We supply people who build radio-controlled cars, boats, planes and small robots, and we want our own standard-size digital servo. Plan on 200,000 a year, at about $2.50 ex works. We're a plastics moulder with hand-assembly benches. Our finest gear hob is module 0.3, and nobody on the line should have to match or adjust parts.

It has to hold 3 kg at 10 mm from the shaft on 4.8 V for a few seconds, and a third of that for as long as you like in 45 °C air. The supply is 4.8 to 6.6 V, nominally 6 V, where a stall may take about 7 W. A few seconds' stall on 6.6 V mustn't break it. I want 180 degrees of travel, 60 degrees in 0.11 s unloaded on 6 V, and no more than 2 degrees of slop. People twist horns by hand, so the end stops should take 1 N m. Keep dust out; it needn't be waterproof.

It drops into the usual 41 x 20.5 mm cut-out and screws down on the 49 x 10 mm pattern, with 4.6 mm holes open to the ends for grommets. The shaft sits on the centre line, 10.2 mm from the pattern's middle toward the lead end, with its tip 16.5 mm above the mounting face. Existing horns need the 25-tooth, 5.9 mm spline and a 3 mm screw. Stay within 60 mm overall length, 32 mm below the mounting face and 45 g with the lead. Where the lead leaves the case, nothing stiff may stick out more than 6 mm. The lead must reach a receiver 200 mm away, and ends in the normal three-way 2.54 mm plug with the supply in the middle.

**Design reasoning**

## What a stall asks of the train

The rating is 3 kg × 9.81 × 0.01 m = 0.294 N m on 4.8 V. Steady work is a third of that, 0.098 N m. The strength case is a stall on 6.6 V. Before any current limit acts, torque rises with voltage to about 0.41 N m.

At 10 mm that is 41 N on the horn. A hand adds a separate case of 1 N m at the stops.

Heights below run from the underside of the case, and lengths from the output axis toward the motor.

## Fitting a motor and a sensor into a 20.5 mm slot

| Choice | Taken | Turned down, and why |
|---|---|---|
| Motor's place | Beside the output, at the far end | Under the output, motor and sensor need 17 + 1.2 + 6 + 2 = 26.2 mm. The 32 mm limit leaves about 24 mm under the deck. |
| Motor | Brushed, iron core, 16 × 17 mm | Brushless needs a three-phase drive, which works against $2.50. |
| Reduction | Four meshes | With the same last mesh, two others must give 70:1, or 10:84 each. At module 0.3 that wheel is 25 mm across, and the early gears lie within the cut-out. |
| Angle sensor | Carbon potentiometer on the output | A magnetic sensor adds a chip and a magnet to the cost. |
| Case | Three pieces stacked along the shaft | Two halves split along the shaft would divide every bearing seat between two mouldings. |

The motor gives 3.3 mN m at stall and 18,200 rpm free on 6 V, so 2.64 mN m on 4.8 V. A ratio of 177.7, at 90% a mesh and less 3.5% for lead and bridge, gives 2.64 × 177.7 × 0.656 × 0.965 = 297 mN m, or 0.297 N m.

## Four meshes on three shaft lines

| Mesh | Teeth | Module | Centres |
|---|---|---|---|
| Motor to first gear | 10:50 | 0.3 | 9 mm |
| First to second | 12:48 | 0.3 | 9 mm |
| Second to third | 10:35 | 0.4 | 9 mm |
| Third to output | 13:33 | 0.5 | 11.5 mm |

The first and third gears share a pin. The second turns above the motor, on a pin set in a hood over the motor pinion, so the train folds back on itself. The motor's axis is then 20.5 mm from the output, and its can clears the bottom cover's end wall by about 0.2 mm.

The last mesh is the hardest worked: 0.41 N m / 8.25 mm = 50 N. On a 4.7 mm face, with a Lewis factor near 0.40, the third gear's pinion sees 50 / (4.7 × 0.5 × 0.40) = 53 MPa. That gear is therefore glass-filled nylon. The other moulded gears can be plain nylon or acetal, alternating so that unlike plastics run together. Metal wheels would be stronger, but the price favours mouldings.

## Holding the shaft straight

The output gear and shaft are one moulding. Its skirt runs on a hollow deck boss with 0.06 mm of play, and its journal in a 6 × 9 × 3 mm oil-filled bronze bush with 0.04 mm. With the horn's load at the shaft's tip, horn and tooth loads together put up to 78 N on the bush and 67 N on the boss, under 6 MPa on each. A ball bearing would add cost that these loads don't call for.

The bush sits in the top cover and the boss in the middle case, so the upper seam must centre them. Its lips have 0.02 mm of play a side.

Two ribs in the cover meet a lug on the gear at ±95°. The controller uses ±90°, and the sensor has 220° in all. The potentiometer lies coaxially under the deck. Its flats enter a slot in the gear, where short crush ribs take up the play.

## What each piece is made of

| Piece | Material | Process |
|---|---|---|
| Three case pieces | PA6-GF30 | Injection moulded |
| Output and second gears | Acetal | Injection moulded |
| Third gear | PA6-GF30 | Injection moulded |
| First gear | PA6 | Injection moulded |
| Motor pinion | Brass C360 | Turned, then hobbed |
| Boot | TPE | Injection moulded |
| Labels | PET film | Die cut |
| Control board | FR4, two layers | Etched, placed, reflowed |

At 200,000 a year each moulding pays for its own tool. The case walls carry 0.5° of draft or more, and the middle case is cored from both ends. Running bores and press seats come off ground pins and inserts, lapped after the first shots. That puts the precision in the tool, so nobody matches parts on the line. Three pin gates feed each moulded gear evenly.

Motor, potentiometer, bush, two 1.5 mm dowel pins, screws and plug are bought. The pins are ordered up to 0.2 mm short and never long, so they can't hold the cover off its seam.

## Current, wires and heat

The board lies flat beside the motor, with its parts facing the bottom cover. A controller reads the pulse and potentiometer and drives a four-transistor bridge. It limits current to 1.2 A and, after about 3 s of stall, backs off to 0.42 A. In the motor's 5 ohm that is 0.42² × 5 = 0.9 W, and still gives about 0.13 N m.

Three 1.4 mm cores leave through a soft boot in the end wall. Two wires serve the motor. Three folded ones serve the potentiometer, with slack for soldering outside the case.

## Building it by hand, and opening it again

1. Gear side down, press in the potentiometer and screw it. Press the pinion on the motor and push the motor into the deck.
2. Turn over and screw the motor. Slip the first gear under the short pin's boss, press in both pins, then fit the second, output and third gears.
3. Press the bush into the top cover and push the cover on to the pins. Stick on the top label.
4. Turn over. Solder the lead, with its boot and plug on it, and the inner wires. Press the board on its pegs and seat the boot.
5. Close the bottom cover with four 2 × 32 mm screws, tightened crosswise, and add the side label.

The same four screws open both ends. The top cover then pulls off its pins, and the third, output and second gears lift out. The first gear comes out once its pin is drawn.

## Check against the brief

| Target | Verdict |
|---|---|
| 3 kg at 10 mm, 4.8 V | Not shown. Calculated 0.297 against 0.294 N m, a 1% margin that copper 3 °C warmer uses up. The motor needs a stronger winding; then to be tested. |
| A third without end, 45 °C | Torque available, 0.13 N m; heating to be tested |
| Stall on 6.6 V | 53 MPa in the third gear, of about 110 for moist PA6-GF30, but 32 in the first, of about 45 for moist PA6 and less when hot. To be tested hot; if teeth yield, the first gear goes to glass-filled nylon |
| 7 W on 6 V | Met: 1.2 × 0.965 × 6 = 6.9 W |
| 60° in 0.11 s on 6 V | 0.10 s at the motor's free speed, but spinning up its 3.8 g rotor adds about 0.03 s. Missed from rest: the motor needs a far lighter rotor, or a faster winding with a current limit above 1.2 A to keep its torque; gear drag to be tested |
| 180° travel | Met: 190° between stops |
| 2° slop | Estimated 1.4°; to be tested |
| 1 N m at the stops | Not shown. About 37 MPa on the lug and 34 MPa shear in the spline, where acetal yields near 37 at 23 °C and lower when warm. The shaft needs a stronger plastic or a metal core; then to be tested |
| Dust | Seam lips and boot, no gasket; to be tested |
| Cut-out | The body fits, at 40.6 × 20.3 mm with the side label; tilting the boot past the edge of a thick panel is to be tested |
| Hole pattern, shaft position, spline, horn screw | Met |
| 60 mm long; 32 mm below the face; tip at 16.5 mm | Met: 54.6; 28.0 to the screw heads; 16.5 |
| 45 g | Met by estimate, 38 g; weigh the first samples |
| Lead and plug | Met: 250 mm lead, boot 5 mm out |
| No matching or adjusting | To be tested on the first shots; it rests on the lapped tools and the crush ribs |
| $2.50 | Not costed; it takes quotes for the bought parts and board, and bench times, before release. Moulded gears, brushed motor, carbon sensor and plain bush serve it. |

The trade-offs are these. The running fits are finer than general moulding holds and depend on the lapped tools. There is no slip clutch or fuse, so a hard blow on the horn goes into the teeth. That stays open: the buyer must say what crash load counts, and the teeth be sized for it or a clutch added. The screw heads stand 0.5 mm below the base. Each bridge leg has dead time on both edges, but whether that is enough for low-threshold transistors on 6.6 V needs checking with a scope on the first boards.

design.py (build123d, millimetres) builds the pieces and their assembly, and ends with product, the parts list, where each made piece names the folder of its shop programs. Its other words: bodies: what moves as one, the first standing still; joins: how the copies of a body hold; joints: a tree, each at 0 in the pose drawn; stops: copies that meet at the end of a range; couples: gears, screws, belts and cables; cables: drawn only; order: each copy with the way it comes from, and how far; show: about six seconds of the product at work; yearly: how many are made in a year; spec: the ratings, loads, sizes and flows of such a product; drives: what moves each axis; tools: tool points with their payload. Part 1 of 2:

FILE: design.py
"""Standard-size digital hobby servo: three-piece case, four spur meshes, potentiometer feedback.

The servo's own frame: Z along the output shaft from the underside of the case, X from the output axis toward the motor.
"""
from collections import namedtuple
from functools import cache
from math import acos, ceil, cos, degrees, pi, radians, sin, sqrt, tan

from build123d import *


DRAFT = 0.5
SLOPE = tan(radians(DRAFT))
LEAD_IN, EDGE_R, INNER_R = 0.3, 0.2, 0.35
SEAT_PLAY, END_PLAY, FACE_GAP = 0.2, 0.15, 0.3
# Bores, sockets and journals come off ground pins and inserts, which are lapped after the first shots until they hold 0.01 in size and 0.03 in place
PIN_PLAY, RUN_PLAY, PRESS, PUSH_FIT = 0.03, 0.04, 0.05, 0.02  # on the diameter
CRUSH_R, CRUSH = 0.3, 0.05  # crush ribs, and how far each stands into what it grips

# Case, in plan at the lower seam
CASE_L, CASE_W, CASE_R = 40.6, 20.2, 0.9
CABLE_END = -CASE_W / 2
CASE_X = CABLE_END + CASE_L / 2
SCREW_L, SCREW_W = 36, 15.6
SCREWS = [(CASE_X + i * SCREW_L / 2, j * SCREW_W / 2) for i in (-1, 1) for j in (-1, 1)]
SCREW_D, SCREW_LENGTH, SCREW_HOLE, PILOT_HOLE = 2, 32, 2.2, 1.7

# Heights
SEAT_Z, LOWER_SEAM, UPPER_SEAM = 1.2, 6.2, 27.5
SHOULDER_Z, LEDGE_Z, HOOD_Z, PAD_Z, SPLINE_Z = 35.5, 35.9, 38, 38.4, 44

# Top cover
LEDGE_INSET = 0.5
HOOD_D, HOOD_W, HOOD_END, HOOD_TAPER, HOOD_BLEND = 20.3, 18.4, 24.8, 7, 4  # at its foot, 1 below the shoulder
PAD_FROM, RECESS, RECESS_X, RECESS_DEPTH, BUMP_D = 12, (10.7, 15.8), 18.2, 0.3, 4
SWELL_D, SWELL_H = 14.6, 0.4
STEPS = [(13.3, 39.6), (10.8, 40.2)]  # diameter and top of the rings round the shaft
SHAFT_HOLE = 6.6
TAB_L, TAB_W, TAB_T, TAB_R = 54.6, 18.6, 2.6, 1
MOUNT_L, MOUNT_W, MOUNT_D, MOUNT_SLOT = 49, 10, 4.6, 2.7  # standard servo mounting pattern
RIB_T, RIB_H, RIB_L, RIB_R = 0.9, 1.3, 6.4, 0.35
COVER_WALL, COVER_ROOF, COVER_COLUMN = 0.9, 1.2, 1.9
GEAR_ROOM = (17.2, 15.8, 23.5)  # diameter, width and end of the room under the hood

# Middle case and bottom cover
PANEL_INSET, HEAD_ROOM, SEAM_BEVEL = 0.3, 2.1, 0.1
WALL, COLUMN_R, DECK_Z, DECK_T, WEB_T = 1.2, 2.1, 22.7, 1.3, 1.1
LIP_T, LIP_H, LIP_PLAY, LIP_L, LIP_W = 0.85, 0.9, 0.1, 30, 10.8  # lips between the corner columns
COVER_PLAY = 0.02  # the upper lips centre the top cover, and with it the bush
RELIEF_D, END_BREAK, SIDE_BREAK = 17.9, 7.8, 10  # where tray and lips give way to the output gear
TRAY_WALL, FLOOR_T = 2 * LIP_T + LIP_PLAY, 1.3
UNDER_DECK = DECK_Z - DECK_T
SCREW_WAIST = (LOWER_SEAM + UPPER_SEAM) / 2

# Gear train, 177.7 to 1, greased: each mesh from the motor on, with its shift in modules (pinion out, wheel in)
# Backlash comes off the teeth of the stronger material: "thicker" is what pinion and wheel gain on the pitch circle, in modules.
# With the play of the bearings it makes 1.4 degrees at the spline, and the contact ratios are 1.25 or more (1.12 with centres another 0.05 wide).
# Stalled on 6 V, with that play taken up, the roots bear 29 MPa in the PA6, 36 in the acetal and 48 in the glass-filled gear.
Mesh = namedtuple("Mesh", "module pinion wheel pressure_angle shift face thicker")
MESHES = [
    Mesh(0.3, 10, 50, 20, 0.4, 1, (0, -0.2)),
    Mesh(0.3, 12, 48, 25, 0.2, 2, (0, -0.15)),
    Mesh(0.4, 10, 35, 25, 0.2, 3.9, (0.05, -0.15)),
    Mesh(0.5, 13, 33, 25, 0.15, 4.7, (-0.1, 0.02)),
]
MIDDLE_X = MESHES[3].module * (MESHES[3].pinion + MESHES[3].wheel) / 2
MOTOR_X = MIDDLE_X + MESHES[0].module * (MESHES[0].pinion + MESHES[0].wheel) / 2
GEAR1_Z = DECK_Z + 0.5
GEAR2_Z = GEAR1_Z + MESHES[0].face + FACE_GAP
GEAR3_Z = GEAR2_Z + MESHES[1].face + FACE_GAP
GEARS_TOP = GEAR3_Z + MESHES[3].face + FACE_GAP + MESHES[2].face
PINION_Z, PINION_H = GEAR1_Z - 0.6, 2.4
HAT_BORE, HAT_D, HAT_DEPTH, HAT_T = 7.2, 9.2, 4.7, 1.5  # gear 2
DISH_HUB, DISH_RIM, DISH_DEPTH, HUB_SUNK = 4.6, 10.2, 1.8, 0.8  # gear 3
TUNNEL_D, TUNNEL_Z, TUNNEL_T, TUNNEL_FLAT = 6.6, PINION_Z + PINION_H + FACE_GAP, 1, 1  # hood over the motor pinion

# The gear pins are pressed to the floor of their sockets in the deck, and the top cover is pushed on to their ends
PIN_D, LONG_PIN, SHORT_PIN, PIN_TOP, PIN_BOSS_D, COVER_BOSS_D = 1.5, 16, 10, 37.2, 3.6, 3.2
DECK_SOCKET, COVER_SOCKET, GEAR_BORE = PIN_D - 0.015, PIN_D - 0.01, PIN_D + PIN_PLAY
PIN_UNDER = 0.2  # the pins are bought cut to length, up to this much short and never long, so that the top cover closes on its seam

# Output gear and its bearings; the gear's own heights count from the foot of its skirt
SPLINE_D, SPLINE_ROOT, SPLINE_TEETH, SPLINE_L = 5.9, 5.4, 25, 3.7  # 25T standard servo spline
HORN_HOLE, HORN_DEPTH = 2.4, 10  # pilot for a 3 mm horn screw, its depth
BUSH_BORE, BUSH_D, BUSH_L, BUSH_TOP, COLLAR = 6, 9, 3, 39.1, (11.2, 0.5)  # stock sintered bush, and the collar that lengthens its seat
JOURNAL_D = BUSH_BORE - RUN_PLAY
SKIRT_D, SKIRT_H, OUTPUT_WEB, OUTPUT_RIM, HUB_D = 8.7, 1.4, 1.7, 12.4, 7.7
OUTPUT_Z, OUTPUT_FACE = GEAR3_Z - SKIRT_H, MESHES[3].face
SKIRT_BORE, SKIRT_PLAY, SKIRT_DEPTH, DECK_BOSS_BORE = 6.2, 0.06, 2.6, 4  # the play leaves the nylon boss room to swell
DECK_BOSS_D, DECK_BOSS_Z = SKIRT_BORE - SKIRT_PLAY, OUTPUT_Z + SKIRT_DEPTH
TRAVEL = 95  # each way from the centre, of which the controller uses 90
LUG_ANGLE, LUG_R, LUG_CORE_D, LUG_CORE_R = 50, 7.1, 1.8, 5
STOP_T, STOP_FROM, STOP_TO, STOP_Z = 2.2, 4.9, 12, 33.9  # lug and stops bear 1 N m from a hand on the horn

# Motor and potentiometer
MOTOR_D, MOTOR_L, MOTOR_Z, MOTOR_SHAFT, MOTOR_BOSS, MOTOR_BOSS_H = 16, 17, DECK_Z - 2.2, 1.5, 4.5, 1.4
MOTOR_SCREWS, MOTOR_SCREW_D, MOTOR_SCREW_L, MOTOR_THREAD, MOTOR_TAGS, TAG_L = 11, 1.6, 4, 2.4, 11, 1.6
PINION_BORE, KNURL_D, TUNNEL_BORE = MOTOR_SHAFT, 1.6, MOTOR_BOSS - PUSH_FIT
ARMATURE_D, ARMATURE_L, COMMUTATOR_D, AIR_GAP, END_BOSS, TAG = 11, 8, 3.5, 0.2, (4, 1.2), (0.3, 1.4)
POT_D, POT_H, POT_SHAFT, POT_FLATS, POT_TOP, POT_RING_D, POT_RIBS = 13, 6, 3.5, 2.2, UNDER_DECK + 10.5, 15.4, 6
POT_KEY_X, POT_KEY, POT_LUG_X, POT_LUG_PITCH, POT_LUG_L = -5, (1.2, 2), -4.4, 2.4, 2
POT_SCREW_R, POT_SCREW_ANGLE, POT_SCREW_L, POT_BOSS_D, POT_HEEL = 8.5, 40, 6, 4.4, 0.2
POT_BACK = UNDER_DECK - POT_H
SLOT_D, SLOT_FLATS, SLOT_TOP = POT_SHAFT + SEAT_PLAY, POT_FLATS + SEAT_PLAY, POT_TOP + 0.5
# Short ribs grip the tip of the sensor's flats without backlash, and let it tilt and slide; the gear shifts 0.05 there, within the sensor's own play
GRIP_PITCH, GRIP_L = 1.5, 1.2

# Board, with its parts toward the bottom cover, and the holes that its wires are soldered in
BOARD_FROM, BOARD_TO, BOARD_W, BOARD_T, BOARD_Z, BOARD_NOTCH, MOTOR_GAP = -8.6, 13.4, 17.4, 0.8, 9, 2.4, 0.6
BOARD_BACK, BOARD_POSTS, POST_REACH = BOARD_Z + BOARD_T, (0, MIDDLE_X), 7.6
PEGS, PEG_HOLE, PEG_L, PEG_RIBS, PEG_BOSS_D = [(MIDDLE_X, 6 * k) for k in (-1, 1)], 1.5, 1.6, 4, 2.6
LEAD_PADS = [(-2.8, 2.2 * k) for k in (-1, 0, 1)]  # ground, supply, signal
POT_PADS = [(-6.6, POT_LUG_PITCH * k) for k in (-1, 0, 1)]  # ground, wiper, 3.3 V
MOTOR_PADS, SOLDER_ROOM = [(10.8, 2.4 * k) for k in (-1, 1)], (8, 2)  # width and height of the partition's notch over them
LEAD_HOLE, WIRE_HOLE, WIRE_D, WIRE_BEND, LOOP_X = 0.9, 0.8, 0.8, 2.5, 4

# Boot, lead and plug
LEAD_Z, CORE_D, CORE_PITCH, LEAD_LENGTH = 4.7, 1.4, 1.4, 250
FLANGE, FLANGE_T, BOOT_ROOT, BOOT_TIP, BOOT_L = (7, 4), 1.3, (6.3, 3.4), (5.5, 2.8), 5
NECK, NECK_SQUEEZE, INNER_FLANGE_T = (5.6, 2 * (LOWER_SEAM - LEAD_Z)), 0.15, 0.9  # the neck is squeezed 16% all round
BOOT_INNER = TRAY_WALL + INNER_FLANGE_T
PLUG_L, PLUG_W, PLUG_T, PLUG_PITCH, CONTACT_L, CONTACT_W = 14.2, 7.9, 2.6, 2.54, 11, 1.6  # JR servo plug

# Film labels, blank
LABEL_T, TOP_LABEL, SIDE_LABEL, SIDE_LABEL_Z = 0.1, (10.2, 15.2, 0.8), (28, 10.4, 0.3), 16.8

TILT = 15.2
LEAD_BENDS = [(14, 74), (175, 112), (None, 270)]


def level(z, x=0, y=0):
    return Plane(origin=(x, y, z))


def polar(r, angle):
    return r * cos(radians(angle)), r * sin(radians(angle))


def inset_at(z):
    """How far the drafted outside of the case has drawn in above the lower seam."""
    return (z - LOWER_SEAM) * SLOPE


SEAM_INSET = inset_at(UPPER_SEAM)
POT_SCREWS = [polar(POT_SCREW_R, side * POT_SCREW_ANGLE) for side in (-1, 1)]


def disc(d, z, x=0, y=0):
    with BuildSketch(level(z, x, y)) as sketch:
        Circle(d / 2)
    return sketch.sketch


def slab(length, width, z, x=0, y=0):
    with BuildSketch(level(z, x, y)) as sketch:
        Rectangle(length, width)
    return sketch.sketch


def flatted(d, flats, z):
    with BuildSketch(level(z)) as sketch:
        Circle(d / 2)
        Rectangle(d + 1, flats, mode=Mode.INTERSECT)
    return sketch.sketch


def drafted(outline, height, angle=DRAFT, radius=0.0):
    """The outline extruded up (or down, if height is negative), drawing in by the draft angle; radius rounds its far end."""
    solids = []
    for face in outline.faces():
        with BuildPart() as body:
            extrude(face, abs(height), dir=(0, 0, height))
            draft(body.faces().filter_by(Plane.XY, reverse=True), Plane(origin=face.center(), z_dir=(0, 0, height)), angle)
            if radius:
                fillet(body.faces().sort_by(Axis.Z)[-1 if height > 0 else 0].edges(), radius)
        solids.append(body.solid())
    return solids


def turned(*outline):
    """A round body about Z from (diameter, z) points, closed along the axis."""
    points = [(0, outline[0][1]), *((d / 2, z) for d, z in outline), (0, outline[-1][1])]
    with BuildPart() as body:
        with BuildSketch(Plane.XZ):
            Polygon(*points, align=None)
        revolve(axis=Axis.Z)
    return body.part


def bore(d, mouth, floor, x=0, y=0, draft=0.0):
    """A hole along Z with a lead-in chamfer at its mouth."""
    way = 1 if floor > mouth else -1
    narrow = d - 2 * abs(floor - mouth) * tan(radians(draft))
    return Pos(x, y) * turned((d + 2 * LEAD_IN, mouth), (d, mouth + way * LEAD_IN), (narrow, floor))


def crush_rib(start, end):
    """A thin round rib along Z, with a lead-in at its start."""
    return turned((CRUSH_R, start), (2 * CRUSH_R, start + 2 * LEAD_IN), (2 * CRUSH_R, end))


def ring(shape, d, z):
    """The circular edge of about that diameter at height z."""
    circles = shape.edges().filter_by(GeomType.CIRCLE).filter_by_position(Axis.Z, z - 0.01, z + 0.01)
    return circles.sort_by(lambda edge: abs(edge.length - pi * d))[0]


def case_outline(z, inset=0.0, corner=CASE_R):
    with BuildSketch(level(z, CASE_X)) as sketch:
        RectangleRounded(CASE_L - 2 * inset, CASE_W - 2 * inset, corner)
    return sketch.sketch


def room_outline(z, inset, column):
    """The case's outline less a round-cornered square at each of the four screws."""
    with BuildSketch(level(z, CASE_X)) as sketch:
        Rectangle(CASE_L - 2 * inset, CASE_W - 2 * inset)
        with GridLocations(SCREW_L + 2 * column, SCREW_W + 2 * column, 2, 2):
            RectangleRounded(4 * column, 4 * column, column, mode=Mode.SUBTRACT)
    return sketch.sketch


def lip_outline(z, inset, thickness, extra=0.0):
    """Four straight strips along the walls, between the screw columns."""
    with BuildSketch(level(z, CASE_X)) as sketch:
        with GridLocations(0, CASE_W - 2 * inset - thickness, 1, 2):
            Rectangle(LIP_L + extra, thickness)
        with GridLocations(CASE_L - 2 * inset - thickness, 0, 2, 1):
            Rectangle(thickness, LIP_W + extra)
    return sketch.sketch


def lips(z, inset):
    """The lips that locate one case piece in the next, with a lead-in on the outside."""
    with BuildPart() as strips:
        extrude(lip_outline(z, inset, LIP_T), LIP_H)
        outer = lambda e: max(abs(e.center().X - CASE_X) - CASE_L / 2, abs(e.center().Y) - CASE_W / 2) > -inset - LIP_T / 4
        chamfer(strips.edges().group_by(Axis.Z)[-1].filter_by(outer), LEAD_IN)
    return strips.part


def hood_outline(z, d, width, end):
    """Round at the output gear, straight over the middle gears."""
    with BuildSketch(level(z)) as sketch:
        Circle(d / 2)
        Rectangle(end, width, align=(Align.MIN, Align.CENTER))
        fillet(sketch.vertices().filter_by_position(Axis.X, 1, d / 2), HOOD_BLEND)
        fillet(sketch.vertices().group_by(Axis.X)[-1], 0.9)
    return sketch.sketch


def tip_diameter(module, teeth, shift):
    return module * (teeth + 2 + 2 * shift)


def gear_outline(mesh, teeth, shift, thicker, z, phase):
    """Involute spur teeth with round roots; with phase 0 a tooth points along +X, with 0.5 a gap."""
    module, alpha = mesh.module, radians(mesh.pressure_angle)
    base = module * teeth / 2 * cos(alpha)
    tip = tip_diameter(module, teeth, shift) / 2
    root = tip - 2.25 * module
    foot = root + 0.25 * module
    start = max(foot, base)
    involute = lambda a: tan(a) - a
    half = lambda r: degrees((pi / 2 + 2 * shift * tan(alpha) + thicker) / teeth + involute(alpha) - involute(acos(base / r)))
    pitch = 360 / teeth
    with BuildLine() as tooth:
        for side in (-1, 1):
            ThreePointArc(*(polar(r, side * half(r)) for r in (start, (start + tip) / 2, tip)))
            if start > foot:
                Line(polar(foot, side * half(start)), polar(start, side * half(start)))
        CenterArc((0, 0), tip, -half(tip), 2 * half(tip))
        ThreePointArc(polar(foot, half(start)), polar(root, pitch / 2), polar(foot, pitch - half(start)))
    with BuildSketch(level(z)) as sketch:
        make_face([edge.rotate(Axis.Z, (k + phase) * pitch) for k in range(teeth) for edge in tooth.edges()])
    return sketch.sketch


def wheel(stage, z, phase=0.0):
    mesh = MESHES[stage]
    return gear_outline(mesh, mesh.wheel, -mesh.shift, mesh.thicker[1], z, phase)


def pinion(stage, z, phase=0.0):
    mesh = MESHES[stage]
    return gear_outline(mesh, mesh.pinion, mesh.shift, mesh.thicker[0], z, phase)


# ---------------------------------------------------------------- case

@cache
def top_cover_skin():
    """The top cover's outside, as one solid."""
    foot = SHOULDER_Z - 1
    with BuildPart() as pad:
        add(drafted(hood_outline(foot, HOOD_D, HOOD_W, HOOD_END), PAD_Z - foot, HOOD_TAPER))
        split(bisect_by=Plane.YZ.offset(PAD_FROM))
        extrude(disc(BUMP_D, foot, MIDDLE_X), PAD_Z - foot)
        fillet(pad.faces().sort_by(Axis.Z)[-1].edges(), EDGE_R)
    with BuildPart() as hood:
        add(drafted(hood_outline(foot, HOOD_D, HOOD_W, HOOD_END), HOOD_Z - foot, HOOD_TAPER))
        fillet(hood.faces().sort_by(Axis.Z)[-1].edges(), EDGE_R)
        add(pad.part)
        add(drafted(case_outline(UPPER_SEAM, SEAM_INSET), SPLINE_Z - UPPER_SEAM), mode=Mode.INTERSECT)
    with BuildPart() as tabs:
        # Mounting tabs with their open holes
        with BuildSketch(level(UPPER_SEAM, CASE_X)):
            RectangleRounded(TAB_L, TAB_W, TAB_R)
        extrude(amount=TAB_T, taper=1)
        fillet(tabs.faces().sort_by(Axis.Z)[-1].edges(), EDGE_R)
        with BuildSketch(level(UPPER_SEAM, CASE_X)) as holes:
            with GridLocations(MOUNT_L, MOUNT_W, 2, 2):
                Circle(MOUNT_D / 2)
            with GridLocations(TAB_L, MOUNT_W, 2, 2):
                Rectangle(TAB_L - MOUNT_L, MOUNT_SLOT)
            fillet(holes.vertices().filter_by(lambda v: abs(v.X) < TAB_L / 2), INNER_R)
        extrude(amount=TAB_T, mode=Mode.SUBTRACT)
    with BuildPart() as ribs:
        # One round-crested rib on each tab
        root = CASE_L / 2 - inset_at(SHOULDER_Z) - 0.1
        with BuildSketch(Plane(origin=(CASE_X, 0, UPPER_SEAM + TAB_T), x_dir=(1, 0, 0), z_dir=(0, -1, 0))):
            Polygon((-root - RIB_L, -1), (root + RIB_L, -1), (root + RIB_L, 0), (root, RIB_H), (-root, RIB_H), (-root - RIB_L, 0), align=None)
        extrude(amount=RIB_T / 2, both=True)
        fillet(ribs.edges().filter_by(Axis.Y, reverse=True).filter_by_position(Axis.Z, UPPER_SEAM + TAB_T, SHOULDER_Z), RIB_R)
    with BuildPart() as skin:
        # Walls, shoulder and ledge
        add(drafted(case_outline(UPPER_SEAM, SEAM_INSET), SHOULDER_Z - UPPER_SEAM))
        fillet(skin.faces().sort_by(Axis.Z)[-1].edges(), EDGE_R)
        add(drafted(case_outline(SHOULDER_Z, inset_at(SHOULDER_Z) + LEDGE_INSET, 0.5), LEDGE_Z - SHOULDER_Z, 3))
        fillet(skin.faces().sort_by(Axis.Z)[-1].edges(), EDGE_R)
        # Low swell over gear 2, gear hood, label pad and its recess
        add(drafted(disc(SWELL_D, LEDGE_Z, MOTOR_X), SWELL_H, 50, 1))
        add(hood.part)
        with BuildSketch(level(PAD_Z, RECESS_X)):
            RectangleRounded(*RECESS, 0.3)
        extrude(amount=-RECESS_DEPTH, mode=Mode.SUBTRACT)
        fillet(skin.faces().sort_by(Axis.Z)[-1].inner_wires()[0].edges(), EDGE_R)
        # Stepped boss round the shaft
        foot = HOOD_Z
        for d, top in STEPS:
            add(drafted(disc(d, foot), top - foot, 2))
            fillet([*skin.faces().sort_by(Axis.Z)[-1].edges(), ring(skin, d, foot)], EDGE_R)
            foot = top
        add(tabs.part)
        add(ribs.part)
    return skin.part


def make_top_cover():
    low_roof, high_roof = LEDGE_Z - COVER_ROOF, HOOD_Z - COVER_ROOF
    with BuildPart() as cover:
        add(top_cover_skin())
        # Gear room
        add(drafted(room_outline(UPPER_SEAM, SEAM_INSET + COVER_WALL, COVER_COLUMN), low_roof - UPPER_SEAM, radius=INNER_R), mode=Mode.SUBTRACT)
        add(drafted(hood_outline(low_roof, *GEAR_ROOM), high_roof - low_roof, 2, INNER_R), mode=Mode.SUBTRACT)
        # Sockets of the two gear pins
        for x, d, gear_top in ((MIDDLE_X, PIN_BOSS_D, GEARS_TOP - HUB_SUNK), (MOTOR_X, COVER_BOSS_D, GEARS_TOP)):
            add(drafted(disc(d, high_roof, x), gear_top + END_PLAY - high_roof, 2))
            add(bore(COVER_SOCKET, gear_top + END_PLAY, PIN_TOP + SEAT_PLAY, x), mode=Mode.SUBTRACT)
        # Two ribs that the output gear's lug meets at the ends of its travel
        with BuildSketch(level(high_roof), mode=Mode.PRIVATE) as stops:
            for side in (-1, 1):
                with Locations(Rot(0, 0, side * (180 - TRAVEL - LUG_ANGLE / 2))):
                    with Locations(((STOP_FROM + STOP_TO) / 2, -side * STOP_T / 2)):
                        Rectangle(STOP_TO - STOP_FROM, STOP_T)
        add([rib & top_cover_skin() for rib in drafted(stops.sketch, STOP_Z - high_roof, 1)])
        # Press seat of the bush, and the shaft hole
        add(drafted(disc(COLLAR[0], high_roof), -COLLAR[1], 2))
        add(bore(BUSH_D - PRESS, high_roof - COLLAR[1], BUSH_TOP), mode=Mode.SUBTRACT)
        extrude(disc(SHAFT_HOLE, BUSH_TOP), SPLINE_Z - BUSH_TOP, mode=Mode.SUBTRACT)
        # Pilot holes of the case screws
        for x, y in SCREWS:
            add(bore(PILOT_HOLE, UPPER_SEAM, low_roof, x, y), mode=Mode.SUBTRACT)
    return cover.part


def make_middle_case():
    lip_inset = SEAM_INSET + COVER_WALL + COVER_PLAY
    rib_from, rib_to = (POT_D + POT_RING_D) / 4, (CASE_W - WALL) / 2
    with BuildPart() as tunnel:
        # Hood over the motor pinion, open toward gear 1, with the short pin's boss on its roof
        add(drafted(disc(TUNNEL_D, DECK_Z, MOTOR_X), TUNNEL_Z + TUNNEL_T - DECK_Z))
        split(bisect_by=Plane.YZ.offset(MOTOR_X - TUNNEL_FLAT))
        add(drafted(disc(PIN_BOSS_D, TUNNEL_Z, MOTOR_X), GEAR2_Z + HAT_DEPTH - TUNNEL_Z))
    with BuildPart() as pocket:
        # Ring round the potentiometer, with crush ribs that centre it; each screw's head bears on its back and on the heel of a boss
        add(drafted(disc(POT_RING_D, UNDER_DECK), -POT_H))
        for x, y in POT_SCREWS:
            add(drafted(disc(POT_BOSS_D, UNDER_DECK, x, y), -POT_H))
        add(drafted(disc(POT_D + SEAT_PLAY, UNDER_DECK), -POT_H, -DRAFT), mode=Mode.SUBTRACT)
        extrude(disc(2 * POT_SCREW_R, POT_BACK), POT_HEEL, mode=Mode.SUBTRACT)
        with PolarLocations(POT_D / 2 - CRUSH + CRUSH_R, POT_RIBS):
            add(crush_rib(POT_BACK + 2 * POT_HEEL, UNDER_DECK))
    with BuildPart() as peg:
        # Peg for the board, with crush ribs
        add(drafted(disc(PEG_HOLE - SEAT_PLAY, BOARD_BACK), -PEG_L, 1, LEAD_IN))
        with PolarLocations(PEG_HOLE / 2 + CRUSH - CRUSH_R, PEG_RIBS):
            add(crush_rib(BOARD_BACK - PEG_L + LEAD_IN, BOARD_BACK))
    with BuildPart() as case:
        add(drafted(case_outline(LOWER_SEAM), UPPER_SEAM - LOWER_SEAM))
        chamfer(case.faces().sort_by(Axis.Z)[-1].edges(), SEAM_BEVEL)
        # Room for motor and electronics below the deck, rebated for the bottom cover's lips
        add(drafted(room_outline(LOWER_SEAM, WALL, COLUMN_R), UNDER_DECK - LOWER_SEAM, radius=INNER_R), mode=Mode.SUBTRACT)
        extrude(lip_outline(LOWER_SEAM, LIP_T, LIP_T, 0.4), LIP_H + FACE_GAP, mode=Mode.SUBTRACT)
        # Gear tray above the deck, and the lips that locate the top cover
        add(drafted(room_outline(UPPER_SEAM, lip_inset + LIP_T, COLUMN_R), DECK_Z - UPPER_SEAM, radius=INNER_R), mode=Mode.SUBTRACT)
        add(lips(UPPER_SEAM, lip_inset))
        # Relief round the output gear's teeth
        with BuildSketch(level(UPPER_SEAM)):
            Rectangle(CASE_W, END_BREAK)
            Rectangle(SIDE_BREAK, CASE_W)
        extrude(amount=LIP_H, mode=Mode.SUBTRACT)
        extrude(disc(RELIEF_D, UPPER_SEAM), GEAR3_Z - FACE_GAP - UPPER_SEAM, mode=Mode.SUBTRACT)
        # Hollow boss that carries the output gear, with its ribs
        add(turned((DECK_BOSS_D, DECK_Z), (DECK_BOSS_D, DECK_BOSS_Z - LEAD_IN), (DECK_BOSS_D - 2 * LEAD_IN, DECK_BOSS_Z)))
        add(drafted(slab(RIB_T, CASE_W - 2 * WALL, DECK_Z), RIB_H, 1))
        # Thrust pad of gear 1 and the hood
        extrude(disc(PIN_BOSS_D, DECK_Z, MIDDLE_X), GEAR1_Z - DECK_Z)
        add(tunnel.part)
        # Partition and ribs that the board is seated on, and the two pegs that it is pressed on to
        with BuildSketch(level(UNDER_DECK), mode=Mode.PRIVATE) as webs:
            with Locations((MIDDLE_X, 0)):
                Rectangle(WEB_T, CASE_W - WALL)
            with Locations(*((BOARD_POSTS[0], side * (rib_from + rib_to) / 2) for side in (-1, 1))):
                Rectangle(WEB_T, rib_to - rib_from)
        add(drafted(webs.sketch, BOARD_BACK - UNDER_DECK))
        add(drafted(slab(2 * WEB_T, SOLDER_ROOM[0], BOARD_BACK, MIDDLE_X), SOLDER_ROOM[1], 3), mode=Mode.SUBTRACT)
        for x, y in PEGS:
            add(drafted(disc(PEG_BOSS_D, UNDER_DECK, x, y), BOARD_BACK - UNDER_DECK))
        with Locations(*PEGS):
            add(peg.part)
        # Motor seat, and the foot of the long pin's socket
        with BuildSketch(level(UNDER_DECK, MOTOR_X)):
            Circle(TUNNEL_D / 2 + 0.3)
            SlotCenterToCenter(MOTOR_SCREWS, PIN_BOSS_D, rotation=90)
            with Locations((MIDDLE_X - MOTOR_X, 0)):
                Circle(PIN_BOSS_D / 2)
        extrude(amount=MOTOR_Z - UNDER_DECK)
        add(bore(TUNNEL_BORE, MOTOR_Z, TUNNEL_Z, MOTOR_X), mode=Mode.SUBTRACT)
        for side in (-1, 1):
            extrude(disc(MOTOR_SCREW_D + 0.2, MOTOR_Z, MOTOR_X, side * MOTOR_SCREWS / 2), DECK_Z - MOTOR_Z, mode=Mode.SUBTRACT)
        # Potentiometer pocket with its snug key hole and the pilot holes of its screws
        add(pocket.part)
        extrude(slab(POT_KEY[0] + SEAT_PLAY, POT_KEY[1] + PUSH_FIT, UNDER_DECK, POT_KEY_X), DECK_T, mode=Mode.SUBTRACT)
        for x, y in POT_SCREWS:
            add(bore(PILOT_HOLE, POT_BACK, POT_BACK + POT_SCREW_L + 0.5, x, y), mode=Mode.SUBTRACT)
        add(bore(DECK_BOSS_BORE, UNDER_DECK, DECK_BOSS_Z, draft=DRAFT), mode=Mode.SUBTRACT)
        # Sockets of the two gear pins
        add(bore(DECK_SOCKET, GEAR1_Z, PIN_TOP - LONG_PIN, MIDDLE_X), mode=Mode.SUBTRACT)
        add(bore(DECK_SOCKET, GEAR2_Z + HAT_DEPTH, PIN_TOP - SHORT_PIN, MOTOR_X), mode=Mode.SUBTRACT)
        # Screw holes, cored from both ends
        mouth = SCREW_HOLE + 2 * SLOPE * (UPPER_SEAM - SCREW_WAIST)
        with Locations(*SCREWS):
            add(turned((mouth, LOWER_SEAM), (SCREW_HOLE, SCREW_WAIST), (mouth, UPPER_SEAM)), mode=Mode.SUBTRACT)
    return case.part


@cache
def bottom_cover_skin():
    """A shallow tray whose bevelled underside is cut back at the corners for the screw heads."""
    with BuildPart() as skin:
        add(drafted(case_outline(LOWER_SEAM), SEAT_Z - LOWER_SEAM, 1))
        fillet(skin.faces().sort_by(Axis.Z)[0].edges(), EDGE_R)
        add(drafted(room_outline(SEAT_Z, PANEL_INSET, HEAD_ROOM), -SEAT_Z, 15))
    return skin.part


def make_bottom_cover():
    step_z = SEAT_Z + 1
    post_end = CASE_W / 2 - WALL - LIP_PLAY
    with BuildPart() as cover:
        add(bottom_cover_skin())
        add(drafted(room_outline(LOWER_SEAM, TRAY_WALL, COLUMN_R), step_z - LOWER_SEAM, radius=EDGE_R), mode=Mode.SUBTRACT)
        add(drafted(room_outline(step_z, TRAY_WALL + EDGE_R, HEAD_ROOM + WALL), FLOOR_T - step_z, 15), mode=Mode.SUBTRACT)
        add(lips(LOWER_SEAM, LIP_T + LIP_PLAY))
        # Posts that clamp the board against the middle case's ribs and partition
        with BuildSketch(level(FLOOR_T)):
            with Locations(*((x, side * (POST_REACH + post_end) / 2) for x in BOARD_POSTS for side in (-1, 1))):
                Rectangle(WEB_T, post_end - POST_REACH)
        extrude(amount=BOARD_Z - FLOOR_T, taper=DRAFT)
        # Notch that squeezes the boot's neck, and the screw holes
        add(drafted(slab(2 * TRAY_WALL + 1, NECK[0], LOWER_SEAM - NECK[1], CABLE_END), NECK[1] + LIP_H, -1), mode=Mode.SUBTRACT)
        for x, y in SCREWS:
            add(drafted(disc(SCREW_HOLE, SEAT_Z, x, y), LOWER_SEAM - SEAT_Z, -DRAFT), mode=Mode.SUBTRACT)
    return cover.part


def make_boot():
    """X runs outward from the case wall, Y across the three cores."""
    with BuildPart() as boot:
        with BuildSketch(Plane.YZ):
            RectangleRounded(*FLANGE, 0.7)
        extrude(amount=FLANGE_T)
        fillet(boot.faces().filter_by(Plane.YZ).edges(), 0.3)
        with BuildSketch(Plane.YZ.offset(FLANGE_T)):
            RectangleRounded(*BOOT_ROOT, 0.4)
        with BuildSketch(Plane.YZ.offset(BOOT_L)):
            RectangleRounded(*BOOT_TIP, 0.4)
        loft()
        fillet(boot.faces().sort_by(Axis.X)[-1].edges(), EDGE_R)
        # Neck and inner flange: the bottom cover and the middle case squeeze the neck on to the lead
        with BuildSketch(Plane.YZ):
            Rectangle(*(size + 2 * NECK_SQUEEZE for size in NECK))
        extrude(amount=INNER_FLANGE_T - BOOT_INNER)
        with BuildSketch(Plane.YZ.offset(-BOOT_INNER)):
            RectangleRounded(*FLANGE, 0.7)
        extrude(amount=INNER_FLANGE_T)
        with BuildSketch(Plane.YZ):
            SlotCenterToCenter(2 * CORE_PITCH, CORE_D)
        extrude(amount=BOOT_L, both=True, mode=Mode.SUBTRACT)
    return boot.part


def film_label(length, width, corner):
    with BuildPart() as label:
        with BuildSketch():
            RectangleRounded(length, width, corner)
        extrude(amount=LABEL_T)
    return label.part


def make_top_label():
    return film_label(*TOP_LABEL)


def make_side_label():
    return film_label(*SIDE_LABEL)


# ---------------------------------------------------------------- gear train

def make_motor_pinion():
    with BuildPart() as gear:
        extrude(pinion(0, 0), PINION_H)
        add(bore(PINION_BORE, 0, PINION_H), mode=Mode.SUBTRACT)
    return gear.part


def make_gear_1():
    face, top = MESHES[0].face, GEAR3_Z - GEAR1_Z
    with BuildPart() as gear:
        extrude(wheel(0, 0), face)
        extrude(pinion(1, face), top - face)
        add(bore(GEAR_BORE, top, 0), mode=Mode.SUBTRACT)
    return gear.part


def make_gear_2():
    """Hat-shaped: it covers the hood over the motor pinion."""
    face, crown, top = MESHES[1].face, HAT_DEPTH + HAT_T, GEARS_TOP - GEAR2_Z
    with BuildPart() as gear:
        extrude(wheel(1, 0, phase=0.5), face)
        add(drafted(disc(HAT_D, face), crown - face, 1))
        fillet(gear.faces().sort_by(Axis.Z)[-1].edges(), 0.5)
        extrude(pinion(2, crown, phase=0.5), top - crown)
        add(bore(HAT_BORE, 0, HAT_DEPTH, draft=1), mode=Mode.SUBTRACT)
        fillet(ring(gear, HAT_D, face), EDGE_R)
        fillet(ring(gear, HAT_BORE, HAT_DEPTH), INNER_R)
        add(bore(GEAR_BORE, HAT_DEPTH, top), mode=Mode.SUBTRACT)
    return gear.part


def make_gear_3():
    """Its pinion points down, into the output gear; the top cover's socket dips into its dish."""
    face, top = MESHES[2].face, GEARS_TOP - GEAR3_Z
    with BuildPart() as gear:
        extrude(pinion(3, 0), top - face)
        extrude(wheel(2, top - face), face)
        add(drafted(disc(DISH_RIM, top), -DISH_DEPTH, 10, INNER_R), mode=Mode.SUBTRACT)
        add(drafted(disc(DISH_HUB, top - DISH_DEPTH), DISH_DEPTH - HUB_SUNK, 10))
        add(bore(GEAR_BORE, 0, top), mode=Mode.SUBTRACT)
    return gear.part


def make_output_gear():
    teeth_top, top = SKIRT_H + OUTPUT_FACE, SPLINE_Z - OUTPUT_Z
    shoulder, spline_foot = BUSH_TOP - BUSH_L - END_PLAY - OUTPUT_Z, top - SPLINE_L
    step, flank = 180 / SPLINE_TEETH, (SPLINE_D + SPLINE_ROOT) / 4
    with BuildPart() as spline:
        with BuildSketch(level(spline_foot)):
            with BuildLine():
                for k in range(2 * SPLINE_TEETH):
                    crest = (SPLINE_ROOT if k % 2 else SPLINE_D) / 2
                    ThreePointArc(polar(flank, (k - 0.5) * step), polar(crest, k * step), polar(flank, (k + 0.5) * step))
            make_face()
        extrude(amount=SPLINE_L)
        add(turned((SPLINE_D + 0.2, spline_foot), (SPLINE_D + 0.2, top - 0.5), (SPLINE_D - 0.8, top)), mode=Mode.INTERSECT)
    with BuildPart() as gear:
        # Toothed rim on a web, and the skirt that runs on the deck's boss
        extrude(wheel(3, SKIRT_H), OUTPUT_FACE)
        add(drafted(disc(OUTPUT_RIM, SKIRT_H), OUTPUT_FACE - OUTPUT_WEB, 2, INNER_R), mode=Mode.SUBTRACT)
        add(drafted(disc(SKIRT_D, teeth_top - OUTPUT_WEB), OUTPUT_WEB - teeth_top, 1))
        fillet(ring(gear, SKIRT_D, teeth_top - OUTPUT_WEB), INNER_R)
        add(bore(SKIRT_BORE, 0, SKIRT_DEPTH), mode=Mode.SUBTRACT)
        # Hub, journal and spline
        add(drafted(disc(HUB_D, teeth_top), shoulder - teeth_top, 1))
        extrude(disc(JOURNAL_D, shoulder), spline_foot - shoulder)
        fillet([ring(gear, HUB_D, teeth_top), ring(gear, JOURNAL_D, shoulder)], EDGE_R)
        add(spline.part)
        # Cored stop lug, as high as the hub
        with BuildSketch(level(teeth_top), mode=Mode.PRIVATE) as lug:
            Polygon((0, 0), polar(2 * LUG_R, 180 - LUG_ANGLE / 2), polar(2 * LUG_R, 180 + LUG_ANGLE / 2), align=None)
            Circle(LUG_R, mode=Mode.INTERSECT)
            Circle(JOURNAL_D / 2 + LEAD_IN, mode=Mode.SUBTRACT)
        add(drafted(lug.sketch, shoulder - teeth_top, 1))
        add(drafted(disc(LUG_CORE_D, shoulder, -LUG_CORE_R), teeth_top - shoulder, 1), mode=Mode.SUBTRACT)
        # Slot for the potentiometer's flats with its crush ribs, and the horn screw's pilot hole
        add(drafted(flatted(SLOT_D, SLOT_FLATS, SKIRT_DEPTH), SLOT_TOP - DECK_BOSS_Z, DRAFT / 2), mode=Mode.SUBTRACT)
        add(drafted(flatted(SLOT_D + 2 * LEAD_IN, SLOT_FLATS + 2 * LEAD_IN, SKIRT_DEPTH), LEAD_IN + 0.1, 45), mode=Mode.SUBTRACT)
        with GridLocations(GRIP_PITCH, POT_FLATS - 2 * CRUSH + 2 * CRUSH_R, 2, 2):
            add(crush_rib(POT_TOP - 3 * LEAD_IN - GRIP_L - OUTPUT_Z, SLOT_TOP - OUTPUT_Z))
        add(bore(HORN_HOLE, top, top - HORN_DEPTH, draft=DRAFT), mode=Mode.SUBTRACT)
    return gear.part


# ---------------------------------------------------------------- electrics

def make_control_board():
    """Its top, with the parts, faces the bottom cover."""
    with BuildPart() as board:
        with BuildSketch():
            with Locations(((BOARD_FROM + BOARD_TO) / 2, 0)):
                Rectangle(BOARD_TO - BOARD_FROM, BOARD_W)
            with Locations(*((x - BOARD_NOTCH, y + BOARD_NOTCH * y / abs(y)) for x, y in SCREWS[:2])):
                RectangleRounded(4 * BOARD_NOTCH, 4 * BOARD_NOTCH, BOARD_NOTCH, mode=Mode.SUBTRACT)
            with Locations((MOTOR_X, 0)):
                Circle(MOTOR_D / 2 + MOTOR_GAP, mode=Mode.SUBTRACT)
            for places, d in ((PEGS, PEG_HOLE), (LEAD_PADS, LEAD_HOLE), (POT_PADS + MOTOR_PADS, WIRE_HOLE)):
                with Locations(*places):
                    Circle(d / 2, mode=Mode.SUBTRACT)
        extrude(amount=BOARD_T)
    return board.part


def make_motor():
    """Can, magnets and brush cap of the bought motor; Z = 0 is its mounting face."""
    with BuildPart() as motor:
        add(turned((END_BOSS[0], -MOTOR_L - END_BOSS[1]), (END_BOSS[0], -MOTOR_L), (MOTOR_D, -MOTOR_L), (MOTOR_D, -0.5), (MOTOR_D - 1, 0),
                   (MOTOR_BOSS, 0), (MOTOR_BOSS, MOTOR_BOSS_H - LEAD_IN), (MOTOR_BOSS - 2 * LEAD_IN, MOTOR_BOSS_H)))
        extrude(disc(ARMATURE_D + 2 * AIR_GAP, -3), 5 - MOTOR_L, mode=Mode.SUBTRACT)
        extrude(disc(MOTOR_SHAFT + 0.04, MOTOR_BOSS_H), -MOTOR_L - MOTOR_BOSS_H, mode=Mode.SUBTRACT)
        for side in (-1, 1):
            extrude(disc(MOTOR_SCREW_D, 0, 0, side * MOTOR_SCREWS / 2), -MOTOR_THREAD, mode=Mode.SUBTRACT)
            extrude(slab(*TAG, -MOTOR_L, 0, side * MOTOR_TAGS / 2), -TAG_L)
    return motor.part


def make_motor_rotor():
    """Shaft, three-pole armature and commutator of the bought motor."""
    tip = PINION_Z + PINION_H - MOTOR_Z
    with BuildPart() as rotor:
        add(turned((MOTOR_SHAFT, -MOTOR_L), (MOTOR_SHAFT, 2.1 - MOTOR_L), (COMMUTATOR_D, 2.1 - MOTOR_L), (COMMUTATOR_D, -3.1),
                   (MOTOR_SHAFT, -3.1), (MOTOR_SHAFT, tip - 0.15), (MOTOR_SHAFT - 0.3, tip)))
        # Straight knurl that bites in the pinion, drawn at its crests
        add(turned((MOTOR_SHAFT, tip - PINION_H), (KNURL_D, tip - PINION_H + LEAD_IN), (KNURL_D, tip - 2 * LEAD_IN), (MOTOR_SHAFT, tip - LEAD_IN)))
        with BuildSketch(level(-4)):
            Circle(ARMATURE_D / 2)
            with PolarLocations(ARMATURE_D / 2 - 0.5, 3):
                Rectangle(4, 1.4, mode=Mode.SUBTRACT)
        extrude(amount=-ARMATURE_L)
    return rotor.part


def make_potentiometer():
    """Body of the bought potentiometer with its key and three lugs; Z = 0 is its mounting face."""
    with BuildPart() as pot:
        add(turned((POT_D, -POT_H), (POT_D, -LEAD_IN), (POT_D - 2 * LEAD_IN, 0)))
        extrude(slab(*POT_KEY, 0, POT_KEY_X), 1)
        chamfer(pot.faces().sort_by(Axis.Z)[-1].edges(), LEAD_IN)
        add(turned((POT_D - 3.8, 1.4 - POT_H), (POT_D - 3.8, -1.4), (POT_SHAFT + 0.06, -1.4), (POT_SHAFT + 0.06, 0)), mode=Mode.SUBTRACT)
        for k in (-1, 0, 1):
            extrude(slab(*TAG, -POT_H, POT_LUG_X, k * POT_LUG_PITCH), -POT_LUG_L)
    return pot.part


def make_potentiometer_shaft():
    """Wiper carrier and flatted shaft of the bought potentiometer."""
    flats_from = DECK_BOSS_Z - 0.3 - UNDER_DECK
    with BuildPart() as shaft:
        add(turned((POT_D - 4.2, 1.45 - POT_H), (POT_D - 4.2, -1.45), (POT_SHAFT, -1.45), (POT_SHAFT, flats_from)))
        extrude(flatted(POT_SHAFT, POT_FLATS, flats_from), POT_TOP - UNDER_DECK - flats_from)
        chamfer(shaft.faces().sort_by(Axis.Z)[-1].edges(), LEAD_IN)
    return shaft.part


def make_plug_housing():
    """Three-way JR plug at 2.54 mm pitch: X from the wire end to the mouth, two corners bevelled as the key."""
    with BuildPart() as housing:
        with Locations((PLUG_L / 2, 0, 0)):
            Box(PLUG_L, PLUG_W, PLUG_T)
        with BuildSketch(Plane.YZ.offset(4)):
            with Locations(*((side * PLUG_W / 2, -PLUG_T / 2) for side in (-1, 1))):
                Rectangle(0.8, 0.8, rotation=45)
        extrude(amount=PLUG_L, mode=Mode.SUBTRACT)
        for k in (-1, 0, 1):
            with BuildSketch(Plane.YZ):
                with Locations((k * PLUG_PITCH, 0)):
                    Rectangle(CONTACT_W, CONTACT_W)
            extrude(amount=PLUG_L - 1, mode=Mode.SUBTRACT)
            with BuildSketch(Plane.YZ):
                with Locations((k * PLUG_PITCH, 0)):
                    Rectangle(0.9, 0.9)
            extrude(amount=PLUG_L, mode=Mode.SUBTRACT)
            # Window, and the latch that drops behind the contact's box
            extrude(slab(2.4, CONTACT_W, 0, PLUG_L - 5, k * PLUG_PITCH), PLUG_T, mode=Mode.SUBTRACT)
            extrude(slab(1, CONTACT_W, CONTACT_W / 2, PLUG_L - 6.7, k * PLUG_PITCH), -0.35)
    return housing.part


def make_plug_contact():
    """Crimp socket for a 0.64 mm square pin; X from the crimp to the mouth."""
    with BuildPart() as contact:
        with Locations((CONTACT_L / 2, 0, 0)):
            Box(CONTACT_L, CONTACT_W, CONTACT_W)
        extrude(slab(2.5, CONTACT_W, CONTACT_W / 2, CONTACT_L - 6.45), -0.45, mode=Mode.SUBTRACT)
        with BuildSketch(Plane.YZ.offset(CONTACT_L)):
            Rectangle(0.7, 0.7)
        extrude(amount=-5, mode=Mode.SUBTRACT)
    return contact.part


# ---------------------------------------------------------------- standard parts

def cross_recess(span, top):
    with BuildSketch(level(top)) as sketch:
        Rectangle(span, span / 4)
        Rectangle(span / 4, span)
    return sketch.sketch


def pan_screw(d, length, head_d, head_h, point, flange=None):
    """Z = 0 is the face under the head; point is the length of the tip's cone."""
    rim = [(flange, 0), (flange, 0.4), (head_d, 0.4)] if flange else [(head_d, 0)]
    with BuildPart() as screw:
        add(turned((d - min(point, 0.8 * d) - 0.2 * (point < 0.5), -length), (d, point - length), (d, 0), *rim, (head_d, head_h)))
        fillet(screw.faces().sort_by(Axis.Z)[-1].edges(), head_h / 2)
        extrude(cross_recess(d, head_h), -head_h * 0.55, mode=Mode.SUBTRACT)
    return screw.part


def make_case_screw():
    return pan_screw(SCREW_D, SCREW_LENGTH, 3.8, 1.66, 1.6)


def make_motor_screw():
    return pan_screw(MOTOR_SCREW_D, MOTOR_SCREW_L, 3.2, 1.3, 0.2)


def make_potentiometer_screw():
    return pan_screw(SCREW_D, POT_SCREW_L, 3.5, 1.6, 0.6, flange=6)


def make_output_bush():
    with BuildPart() as bush:
        with BuildSketch():
            Circle(BUSH_D / 2)
            Circle(BUSH_BORE / 2, mode=Mode.SUBTRACT)
        extrude(amount=BUSH_L)
        chamfer(bush.edges().filter_by(GeomType.CIRCLE), EDGE_R)
    return bush.part


def dowel(length):
    return turned((PIN_D - 0.3, 0), (PIN_D, 0.15), (PIN_D, length - 0.15), (PIN_D - 0.3, length))


def make_long_pin():
    return dowel(LONG_PIN)


def make_short_pin():
    return dowel(SHORT_PIN)


# ---------------------------------------------------------------- pose and wiring

SIN, COS = sin(radians(TILT)), cos(radians(TILT))

STAND = Plane(origin=(SPLINE_Z / 2, 0, (CASE_X + TAB_L / 2) * COS - UPPER_SEAM * SIN), x_dir=(-SIN, 0, -COS), z_dir=(-COS, 0, SIN))
POSE = STAND.location
FLIP = Rot(180, 0, 0)


def at(x, y, z):
    """A point of the servo's frame, in the room."""
    return list(STAND.from_local_coords((x, y, z)))


def way(x, y, z):
    """A direction of the servo's frame, in the room."""
    return list((STAND.x_dir * x + STAND.y_dir * y + STAND.z_dir * z).normalized())


def lead_line():
    """The lead from the boot's tip up, over and back along the floor: (x, z, heading from the vertical) at each station."""
    x, _, z = at(CABLE_END - BOOT_L, 0, LEAD_Z)
    stations, heading, length = [(x, z, TILT)], TILT, 0
    for radius, to in LEAD_BENDS:
        radius = radius or (z - PLUG_T / 2) / (1 + sin(radians(heading)))
        length += radius * radians(to - heading)
        steps = ceil((to - heading) / 25)
        for new in [heading + (to - heading) * (k + 1) / steps for k in range(steps)]:
            x += radius * (cos(radians(heading)) - cos(radians(new)))
            z += radius * (sin(radians(new)) - sin(radians(heading)))
            heading = new
            stations.append((x, z, heading))
    return stations, x - (LEAD_LENGTH - length)


LEAD_STATIONS, PLUG_X = lead_line()
PLUG = Pos(PLUG_X, 0, PLUG_T / 2) * Rot(0, 0, 180)
CONTACT_X = PLUG_L - 1 - CONTACT_L
UP, DOWN = way(0, 0, 1), way(0, 0, -1)


def lead_core(k, colour):
    """One core from its hole in the board, through the boot, to its contact in the plug."""
    (x, y), out = LEAD_PADS[k + 1], way(-1, 0, 0)
    through = [["case", at(x, y, BOARD_Z), DOWN], ["case", at(x - (BOARD_Z - LEAD_Z), k * CORE_PITCH, LEAD_Z), out]]
    through += [["case", [px, -k * CORE_PITCH, pz], [sin(radians(a)), 0, cos(radians(a))]] for px, pz, a in LEAD_STATIONS]
    through += [["case", [PLUG_X + dx, -k * pitch, PLUG_T / 2], [-1, 0, 0]] for dx, pitch in ((10, CORE_PITCH), (0.5, PLUG_PITCH), (-CONTACT_X, PLUG_PITCH))]
    return {"d": CORE_D, "finish": colour + " plastic", "through": through}


def motor_wire(k, colour):
    (x, y), tag_z, along = MOTOR_PADS[k], MOTOR_Z - MOTOR_L - TAG_L / 2, way(1, 0, 0)
    through = [(at(x, y, BOARD_Z), DOWN), (at(x, y, tag_z + WIRE_BEND), DOWN), (at(x + WIRE_BEND, y, tag_z), along),
               (at(MOTOR_X - TAG[0] / 2, (k - 0.5) * MOTOR_TAGS, tag_z), along)]
    return {"d": WIRE_D, "finish": colour + " plastic", "through": [["case", *station] for station in through]}


def sensor_wire(k, colour):
    """Folded behind the board, with slack to solder it while the board is outside the case."""
    (x, y), back, lug_z = POT_PADS[k], BOARD_BACK, POT_BACK - POT_LUG_L / 2
    low, out, home = back + WIRE_D / 2 + 0.1, way(1, 0, 0), way(-1, 0, 0)
    aside = sqrt((2 * WIRE_BEND) ** 2 - (lug_z - low) ** 2)
    through = [(at(x, y, back), UP), (at(x + WIRE_BEND, y, back + WIRE_BEND), out), (at(LOOP_X, y - aside, low), out),
               (at(LOOP_X + WIRE_BEND, y - aside / 2, (low + lug_z) / 2), way(0, aside, lug_z - low)),
               (at(LOOP_X, y, lug_z), home), (at(POT_LUG_X + TAG[0] / 2, y, lug_z), home)]
    return {"d": WIRE_D, "finish": colour + " plastic", "through": [["case", *station] for station in through]}


if __name__ == "__main__":
    case_screw, motor_screw, pot_screw, contact = make_case_screw(), make_motor_screw(), make_potentiometer_screw(), make_plug_contact()
    side_wall = Pos(CASE_X, CASE_W / 2 - inset_at(SIDE_LABEL_Z), SIDE_LABEL_Z) * Rot(DRAFT - 90, 0, 0)
    assembly = Compound(children=[
        POSE * make_middle_case(),  # Middle case-1
        POSE * make_top_cover(),  # Top cover-1
        POSE * make_bottom_cover(),  # Bottom cover-1
        *[POSE * Pos(x, y, SEAT_Z) * FLIP * case_screw for x, y in SCREWS],  # Case screw
        POSE * Pos(0, 0, OUTPUT_Z) * make_output_gear(),  # Output gear-1
        POSE * Pos(0, 0, BUSH_TOP - BUSH_L) * make_output_bush(),  # Output bush-1
        POSE * Pos(MIDDLE_X, 0, GEAR3_Z) * make_gear_3(),  # Third gear-1
        POSE * Pos(MOTOR_X, 0, GEAR2_Z) * make_gear_2(),  # Second gear-1
        POSE * Pos(MIDDLE_X, 0, GEAR1_Z) * make_gear_1(),  # First gear-1
        POSE * Pos(MIDDLE_X, 0, PIN_TOP - LONG_PIN) * make_long_pin(),  # Long pin-1
        POSE * Pos(MOTOR_X, 0, PIN_TOP - SHORT_PIN) * make_short_pin(),  # Short pin-1
        POSE * Pos(MOTOR_X, 0, PINION_Z) * Rot(0, 0, 180 / MESHES[0].pinion) * make_motor_pinion(),  # Motor pinion-1
        POSE * Pos(MOTOR_X, 0, MOTOR_Z) * make_motor(),  # Motor-1
        POSE * Pos(MOTOR_X, 0, MOTOR_Z) * make_motor_rotor(),  # Motor rotor-1
        *[POSE * Pos(MOTOR_X, side * MOTOR_SCREWS / 2, DECK_Z) * motor_screw for side in (-1, 1)],  # Motor screw
        POSE * Pos(0, 0, UNDER_DECK) * make_potentiometer(),  # Potentiometer-1
        POSE * Pos(0, 0, UNDER_DECK) * make_potentiometer_shaft(),  # Potentiometer shaft-1
        *[POSE * Pos(x, y, POT_BACK) * FLIP * pot_screw for x, y in POT_SCREWS],  # Potentiometer screw
        POSE * Pos(0, 0, BOARD_BACK) * FLIP * make_control_board(),  # Control board-1
        POSE * Pos(CABLE_END, 0, LEAD_Z) * Rot(0, 0, 180) * make_boot(),  # Boot-1
        POSE * Pos(RECESS_X, 0, PAD_Z - RECESS_DEPTH) * make_top_label(),  # Top label-1
        POSE * side_wall * make_side_label(),  # Side label-1
        PLUG * make_plug_housing(),  # Plug housing-1
        *[PLUG * Pos(CONTACT_X, k * PLUG_PITCH, 0) * contact for k in (-1, 0, 1)],  # Plug contact
    ])

MOTOR = "brushed DC motor 16 x 17 mm, 6 V, 1.2 A and 3.3 mN m at stall, 18200 rpm, knurled 1.5 mm shaft"
POTENTIOMETER = "servo potentiometer 13 mm, 5 kohm linear, 220 degrees"
PLUG_KIT = "JR servo plug, 3 ways at 2.54 mm, 3 A, with crimp contacts"
CASE = {"material": "PA6-GF30", "finish": "#232226 plastic"}


def gear_pin(length, grams):
    return {"bought": f"dowel pin {PIN_D} x {length}, m6, length +0/-{PIN_UNDER}, hardened and ground",
            "material": "bearing steel 100Cr6", "finish": "steel", "grams": grams}


def idler(name, x):
    return {"name": name, "type": "hinge", "on": "case", "moves": name, "at": at(x, 0, DECK_Z), "axis": UP}


def mesh(stage, follows, drive, between):
    return {"follows": follows, "drive": drive, "ratio": -MESHES[stage].wheel / MESHES[stage].pinion, "between": between}


product = {
    "name": "Standard digital hobby servo",
    "yearly": 200000,
    "pieces": {
        "Top cover": {"folder": "top_cover", **CASE},
        "Middle case": {"folder": "middle_case", **CASE},
        "Bottom cover": {"folder": "bottom_cover", **CASE},
        "Output gear": {"folder": "output_gear", "material": "acetal (POM)", "finish": "white plastic"},
        "Third gear": {"folder": "gear_3", "material": "PA6-GF30", "finish": "#e4dfcc plastic"},
        "Second gear": {"folder": "gear_2", "material": "acetal (POM)", "finish": "white plastic"},
        "First gear": {"folder": "gear_1", "material": "PA6", "finish": "#ece8dc plastic"},
        "Motor pinion": {"folder": "motor_pinion", "material": "brass C360", "finish": "brass"},
        "Control board": {"folder": "control_board", "material": "FR4", "finish": "green plastic"},
        "Boot": {"folder": "boot", "material": "TPE", "finish": "black rubber"},
        "Top label": {"folder": "top_label", "material": "PET", "finish": "#1c1c22 plastic"},
        "Side label": {"folder": "side_label", "material": "PET", "finish": "#34323a plastic"},
        "Case screw": {"bought": f"TAPPING {SCREW_D}x{SCREW_LENGTH}", "finish": "nickel"},
        "Motor screw": {"bought": f"ISO7045 M{MOTOR_SCREW_D}x{MOTOR_SCREW_L}"},  # fitted with thread-locking compound, which is left out of the joins
        "Potentiometer screw": {"bought": f"washer-head thread-forming screw {SCREW_D} x {POT_SCREW_L}, cross recess", "material": "steel", "finish": "zinc steel", "grams": 0.25,
                                "threads": [{"male": True, "d": SCREW_D, "pitch": -0.6, "from": [0, 0, 0], "to": [0, 0, -POT_SCREW_L]}]},
        "Output bush": {"bought": f"oil-filled sintered bronze bush {BUSH_BORE} x {BUSH_D} x {BUSH_L}", "material": "sintered bronze", "finish": "bronze", "grams": 0.7},
        "Long pin": gear_pin(LONG_PIN, 0.22),
        "Short pin": gear_pin(SHORT_PIN, 0.14),
        "Motor": {"bought": MOTOR, "material": "steel", "finish": "zinc steel", "grams": 10,
                  "threads": [{"male": False, "d": MOTOR_SCREW_D, "pitch": 0.35, "from": [0, side * MOTOR_SCREWS / 2, 0], "to": [0, side * MOTOR_SCREWS / 2, -MOTOR_THREAD]} for side in (-1, 1)]},
        "Motor rotor": {"bought": MOTOR, "material": "steel", "finish": "steel", "grams": 3.8},
        "Potentiometer": {"bought": POTENTIOMETER, "material": "PBT-GF30", "finish": "dark grey plastic", "grams": 1.3},
        "Potentiometer shaft": {"bought": POTENTIOMETER, "material": "PBT-GF30", "finish": "black plastic", "grams": 0.4},
        "Plug housing": {"bought": PLUG_KIT, "material": "PA6", "finish": "black plastic", "grams": 0.25},
        "Plug contact": {"bought": PLUG_KIT, "material": "brass C260", "finish": "tin", "grams": 0.07},
    },
    "bodies": {
        "case": ["Middle case-1"],
        "output": ["Output gear-1", "Potentiometer shaft-1"],
        "third gear": ["Third gear-1"],
        "second gear": ["Second gear-1"],
        "first gear": ["First gear-1"],
        "rotor": ["Motor rotor-1", "Motor pinion-1"],
    },
    "joins": [
        ["Motor pinion-1", "Motor rotor-1", "press"],
        ["Output gear-1", "Potentiometer shaft-1", "press"],  # by hand, on the slot's crush ribs
        ["Output bush-1", "Top cover-1", "press"],
        *[[pin, case, "press"] for pin in ("Long pin-1", "Short pin-1") for case in ("Middle case-1", "Top cover-1")],
        ["Motor-1", "Middle case-1", "press"],  # by hand, on its boss
        ["Potentiometer-1", "Middle case-1", "press"],  # on the pocket's crush ribs
        ["Control board-1", "Middle case-1", "press"],  # on the crush ribs of two pegs
        ["Boot-1", "Bottom cover-1", "clamp"],  # the middle case is the clamp's other half
        ["Top label-1", "Top cover-1", "glue"],
        ["Side label-1", "Middle case-1", "glue"],
    ],
    "joints": [
        {"name": "output", "type": "hinge", "on": "case", "moves": "output", "at": at(0, 0, HOOD_Z), "axis": UP, "range": [-TRAVEL, TRAVEL]},
        idler("third gear", MIDDLE_X),
        idler("second gear", MOTOR_X),
        idler("first gear", MIDDLE_X),
        idler("rotor", MOTOR_X),
    ],
    "stops": [{"joint": "output", "at": side * TRAVEL, "between": ["Output gear-1", "Top cover-1"]} for side in (-1, 1)],
    "couples": [
        mesh(3, "third gear", "output", ["Third gear-1", "Output gear-1"]),
        mesh(2, "second gear", "third gear", ["Second gear-1", "Third gear-1"]),
        mesh(1, "first gear", "second gear", ["First gear-1", "Second gear-1"]),
        mesh(0, "rotor", "first gear", ["Motor pinion-1", "First gear-1"]),
    ],
    # Motor x 177.7 x 0.9 a mesh, less 3.5% in lead, bridge and shunt: 0.297 N m and 0.13 s for 60 degrees at 4.8 V, 0.37 N m and 0.10 s at 6 V.
    # "rated" is the 3 kg cm that the servo is sold by, and "peak" its stall on 6 V. Its duty is intermittent: it gives these for seconds at a time,
    # and holds 0.13 N m without end
    "drives": [{"joint": "output", "by": ["Motor-1", "Motor rotor-1"], "rated": 0.294, "peak": 0.37, "speed": 545, "brake": False}],
    # The load that it stalls against at 4.8 V hangs 10 mm from the axis, on the user's horn
    "tools": [{"on": "Output gear-1", "at": at(0, 10, SPLINE_Z), "payload_kg": 3}],
    # Supply rail: 4.8 to 6.6 V from the receiver, 0.9 to 1.3 A at stall, by the plug and the red and brown cores (26 AWG) to J1.
    # Logic rail: 3.3 V, 10 mA, from regulator U2 to controller U1 and the potentiometer.
    # Command: a 50 Hz pulse by the orange core to J1, and through R1 to U1.
    # Motor: H-bridge Q1 to Q4 (5 A) by pads M1 and two 28 AWG wires. It drives either way, or shorts the motor to brake it; each leg is interlocked,
    # with dead time on both edges. Shunt R9 gives U1 the motor's current. Potentiometer: pads RV1 and three wires, wiper to U1's converter.
    # There is no holding brake, fuse or stop button: the host cuts the supply. U1's program is loaded by the test pads. It brakes before it reverses,
    # limits the current to 1.2 A, and sums its square: after 20 J more than the case sheds (3 s of stall), it backs off to 0.42 A, which is 0.9 W.
    "cables": [
        lead_core(-1, "#5a2a2a"), lead_core(0, "#c4172c"), lead_core(1, "#ee8030"),
        motor_wire(0, "black"), motor_wire(1, "red"),
        sensor_wire(0, "brown"), sensor_wire(1, "blue"), sensor_wire(2, "red"),
    ],
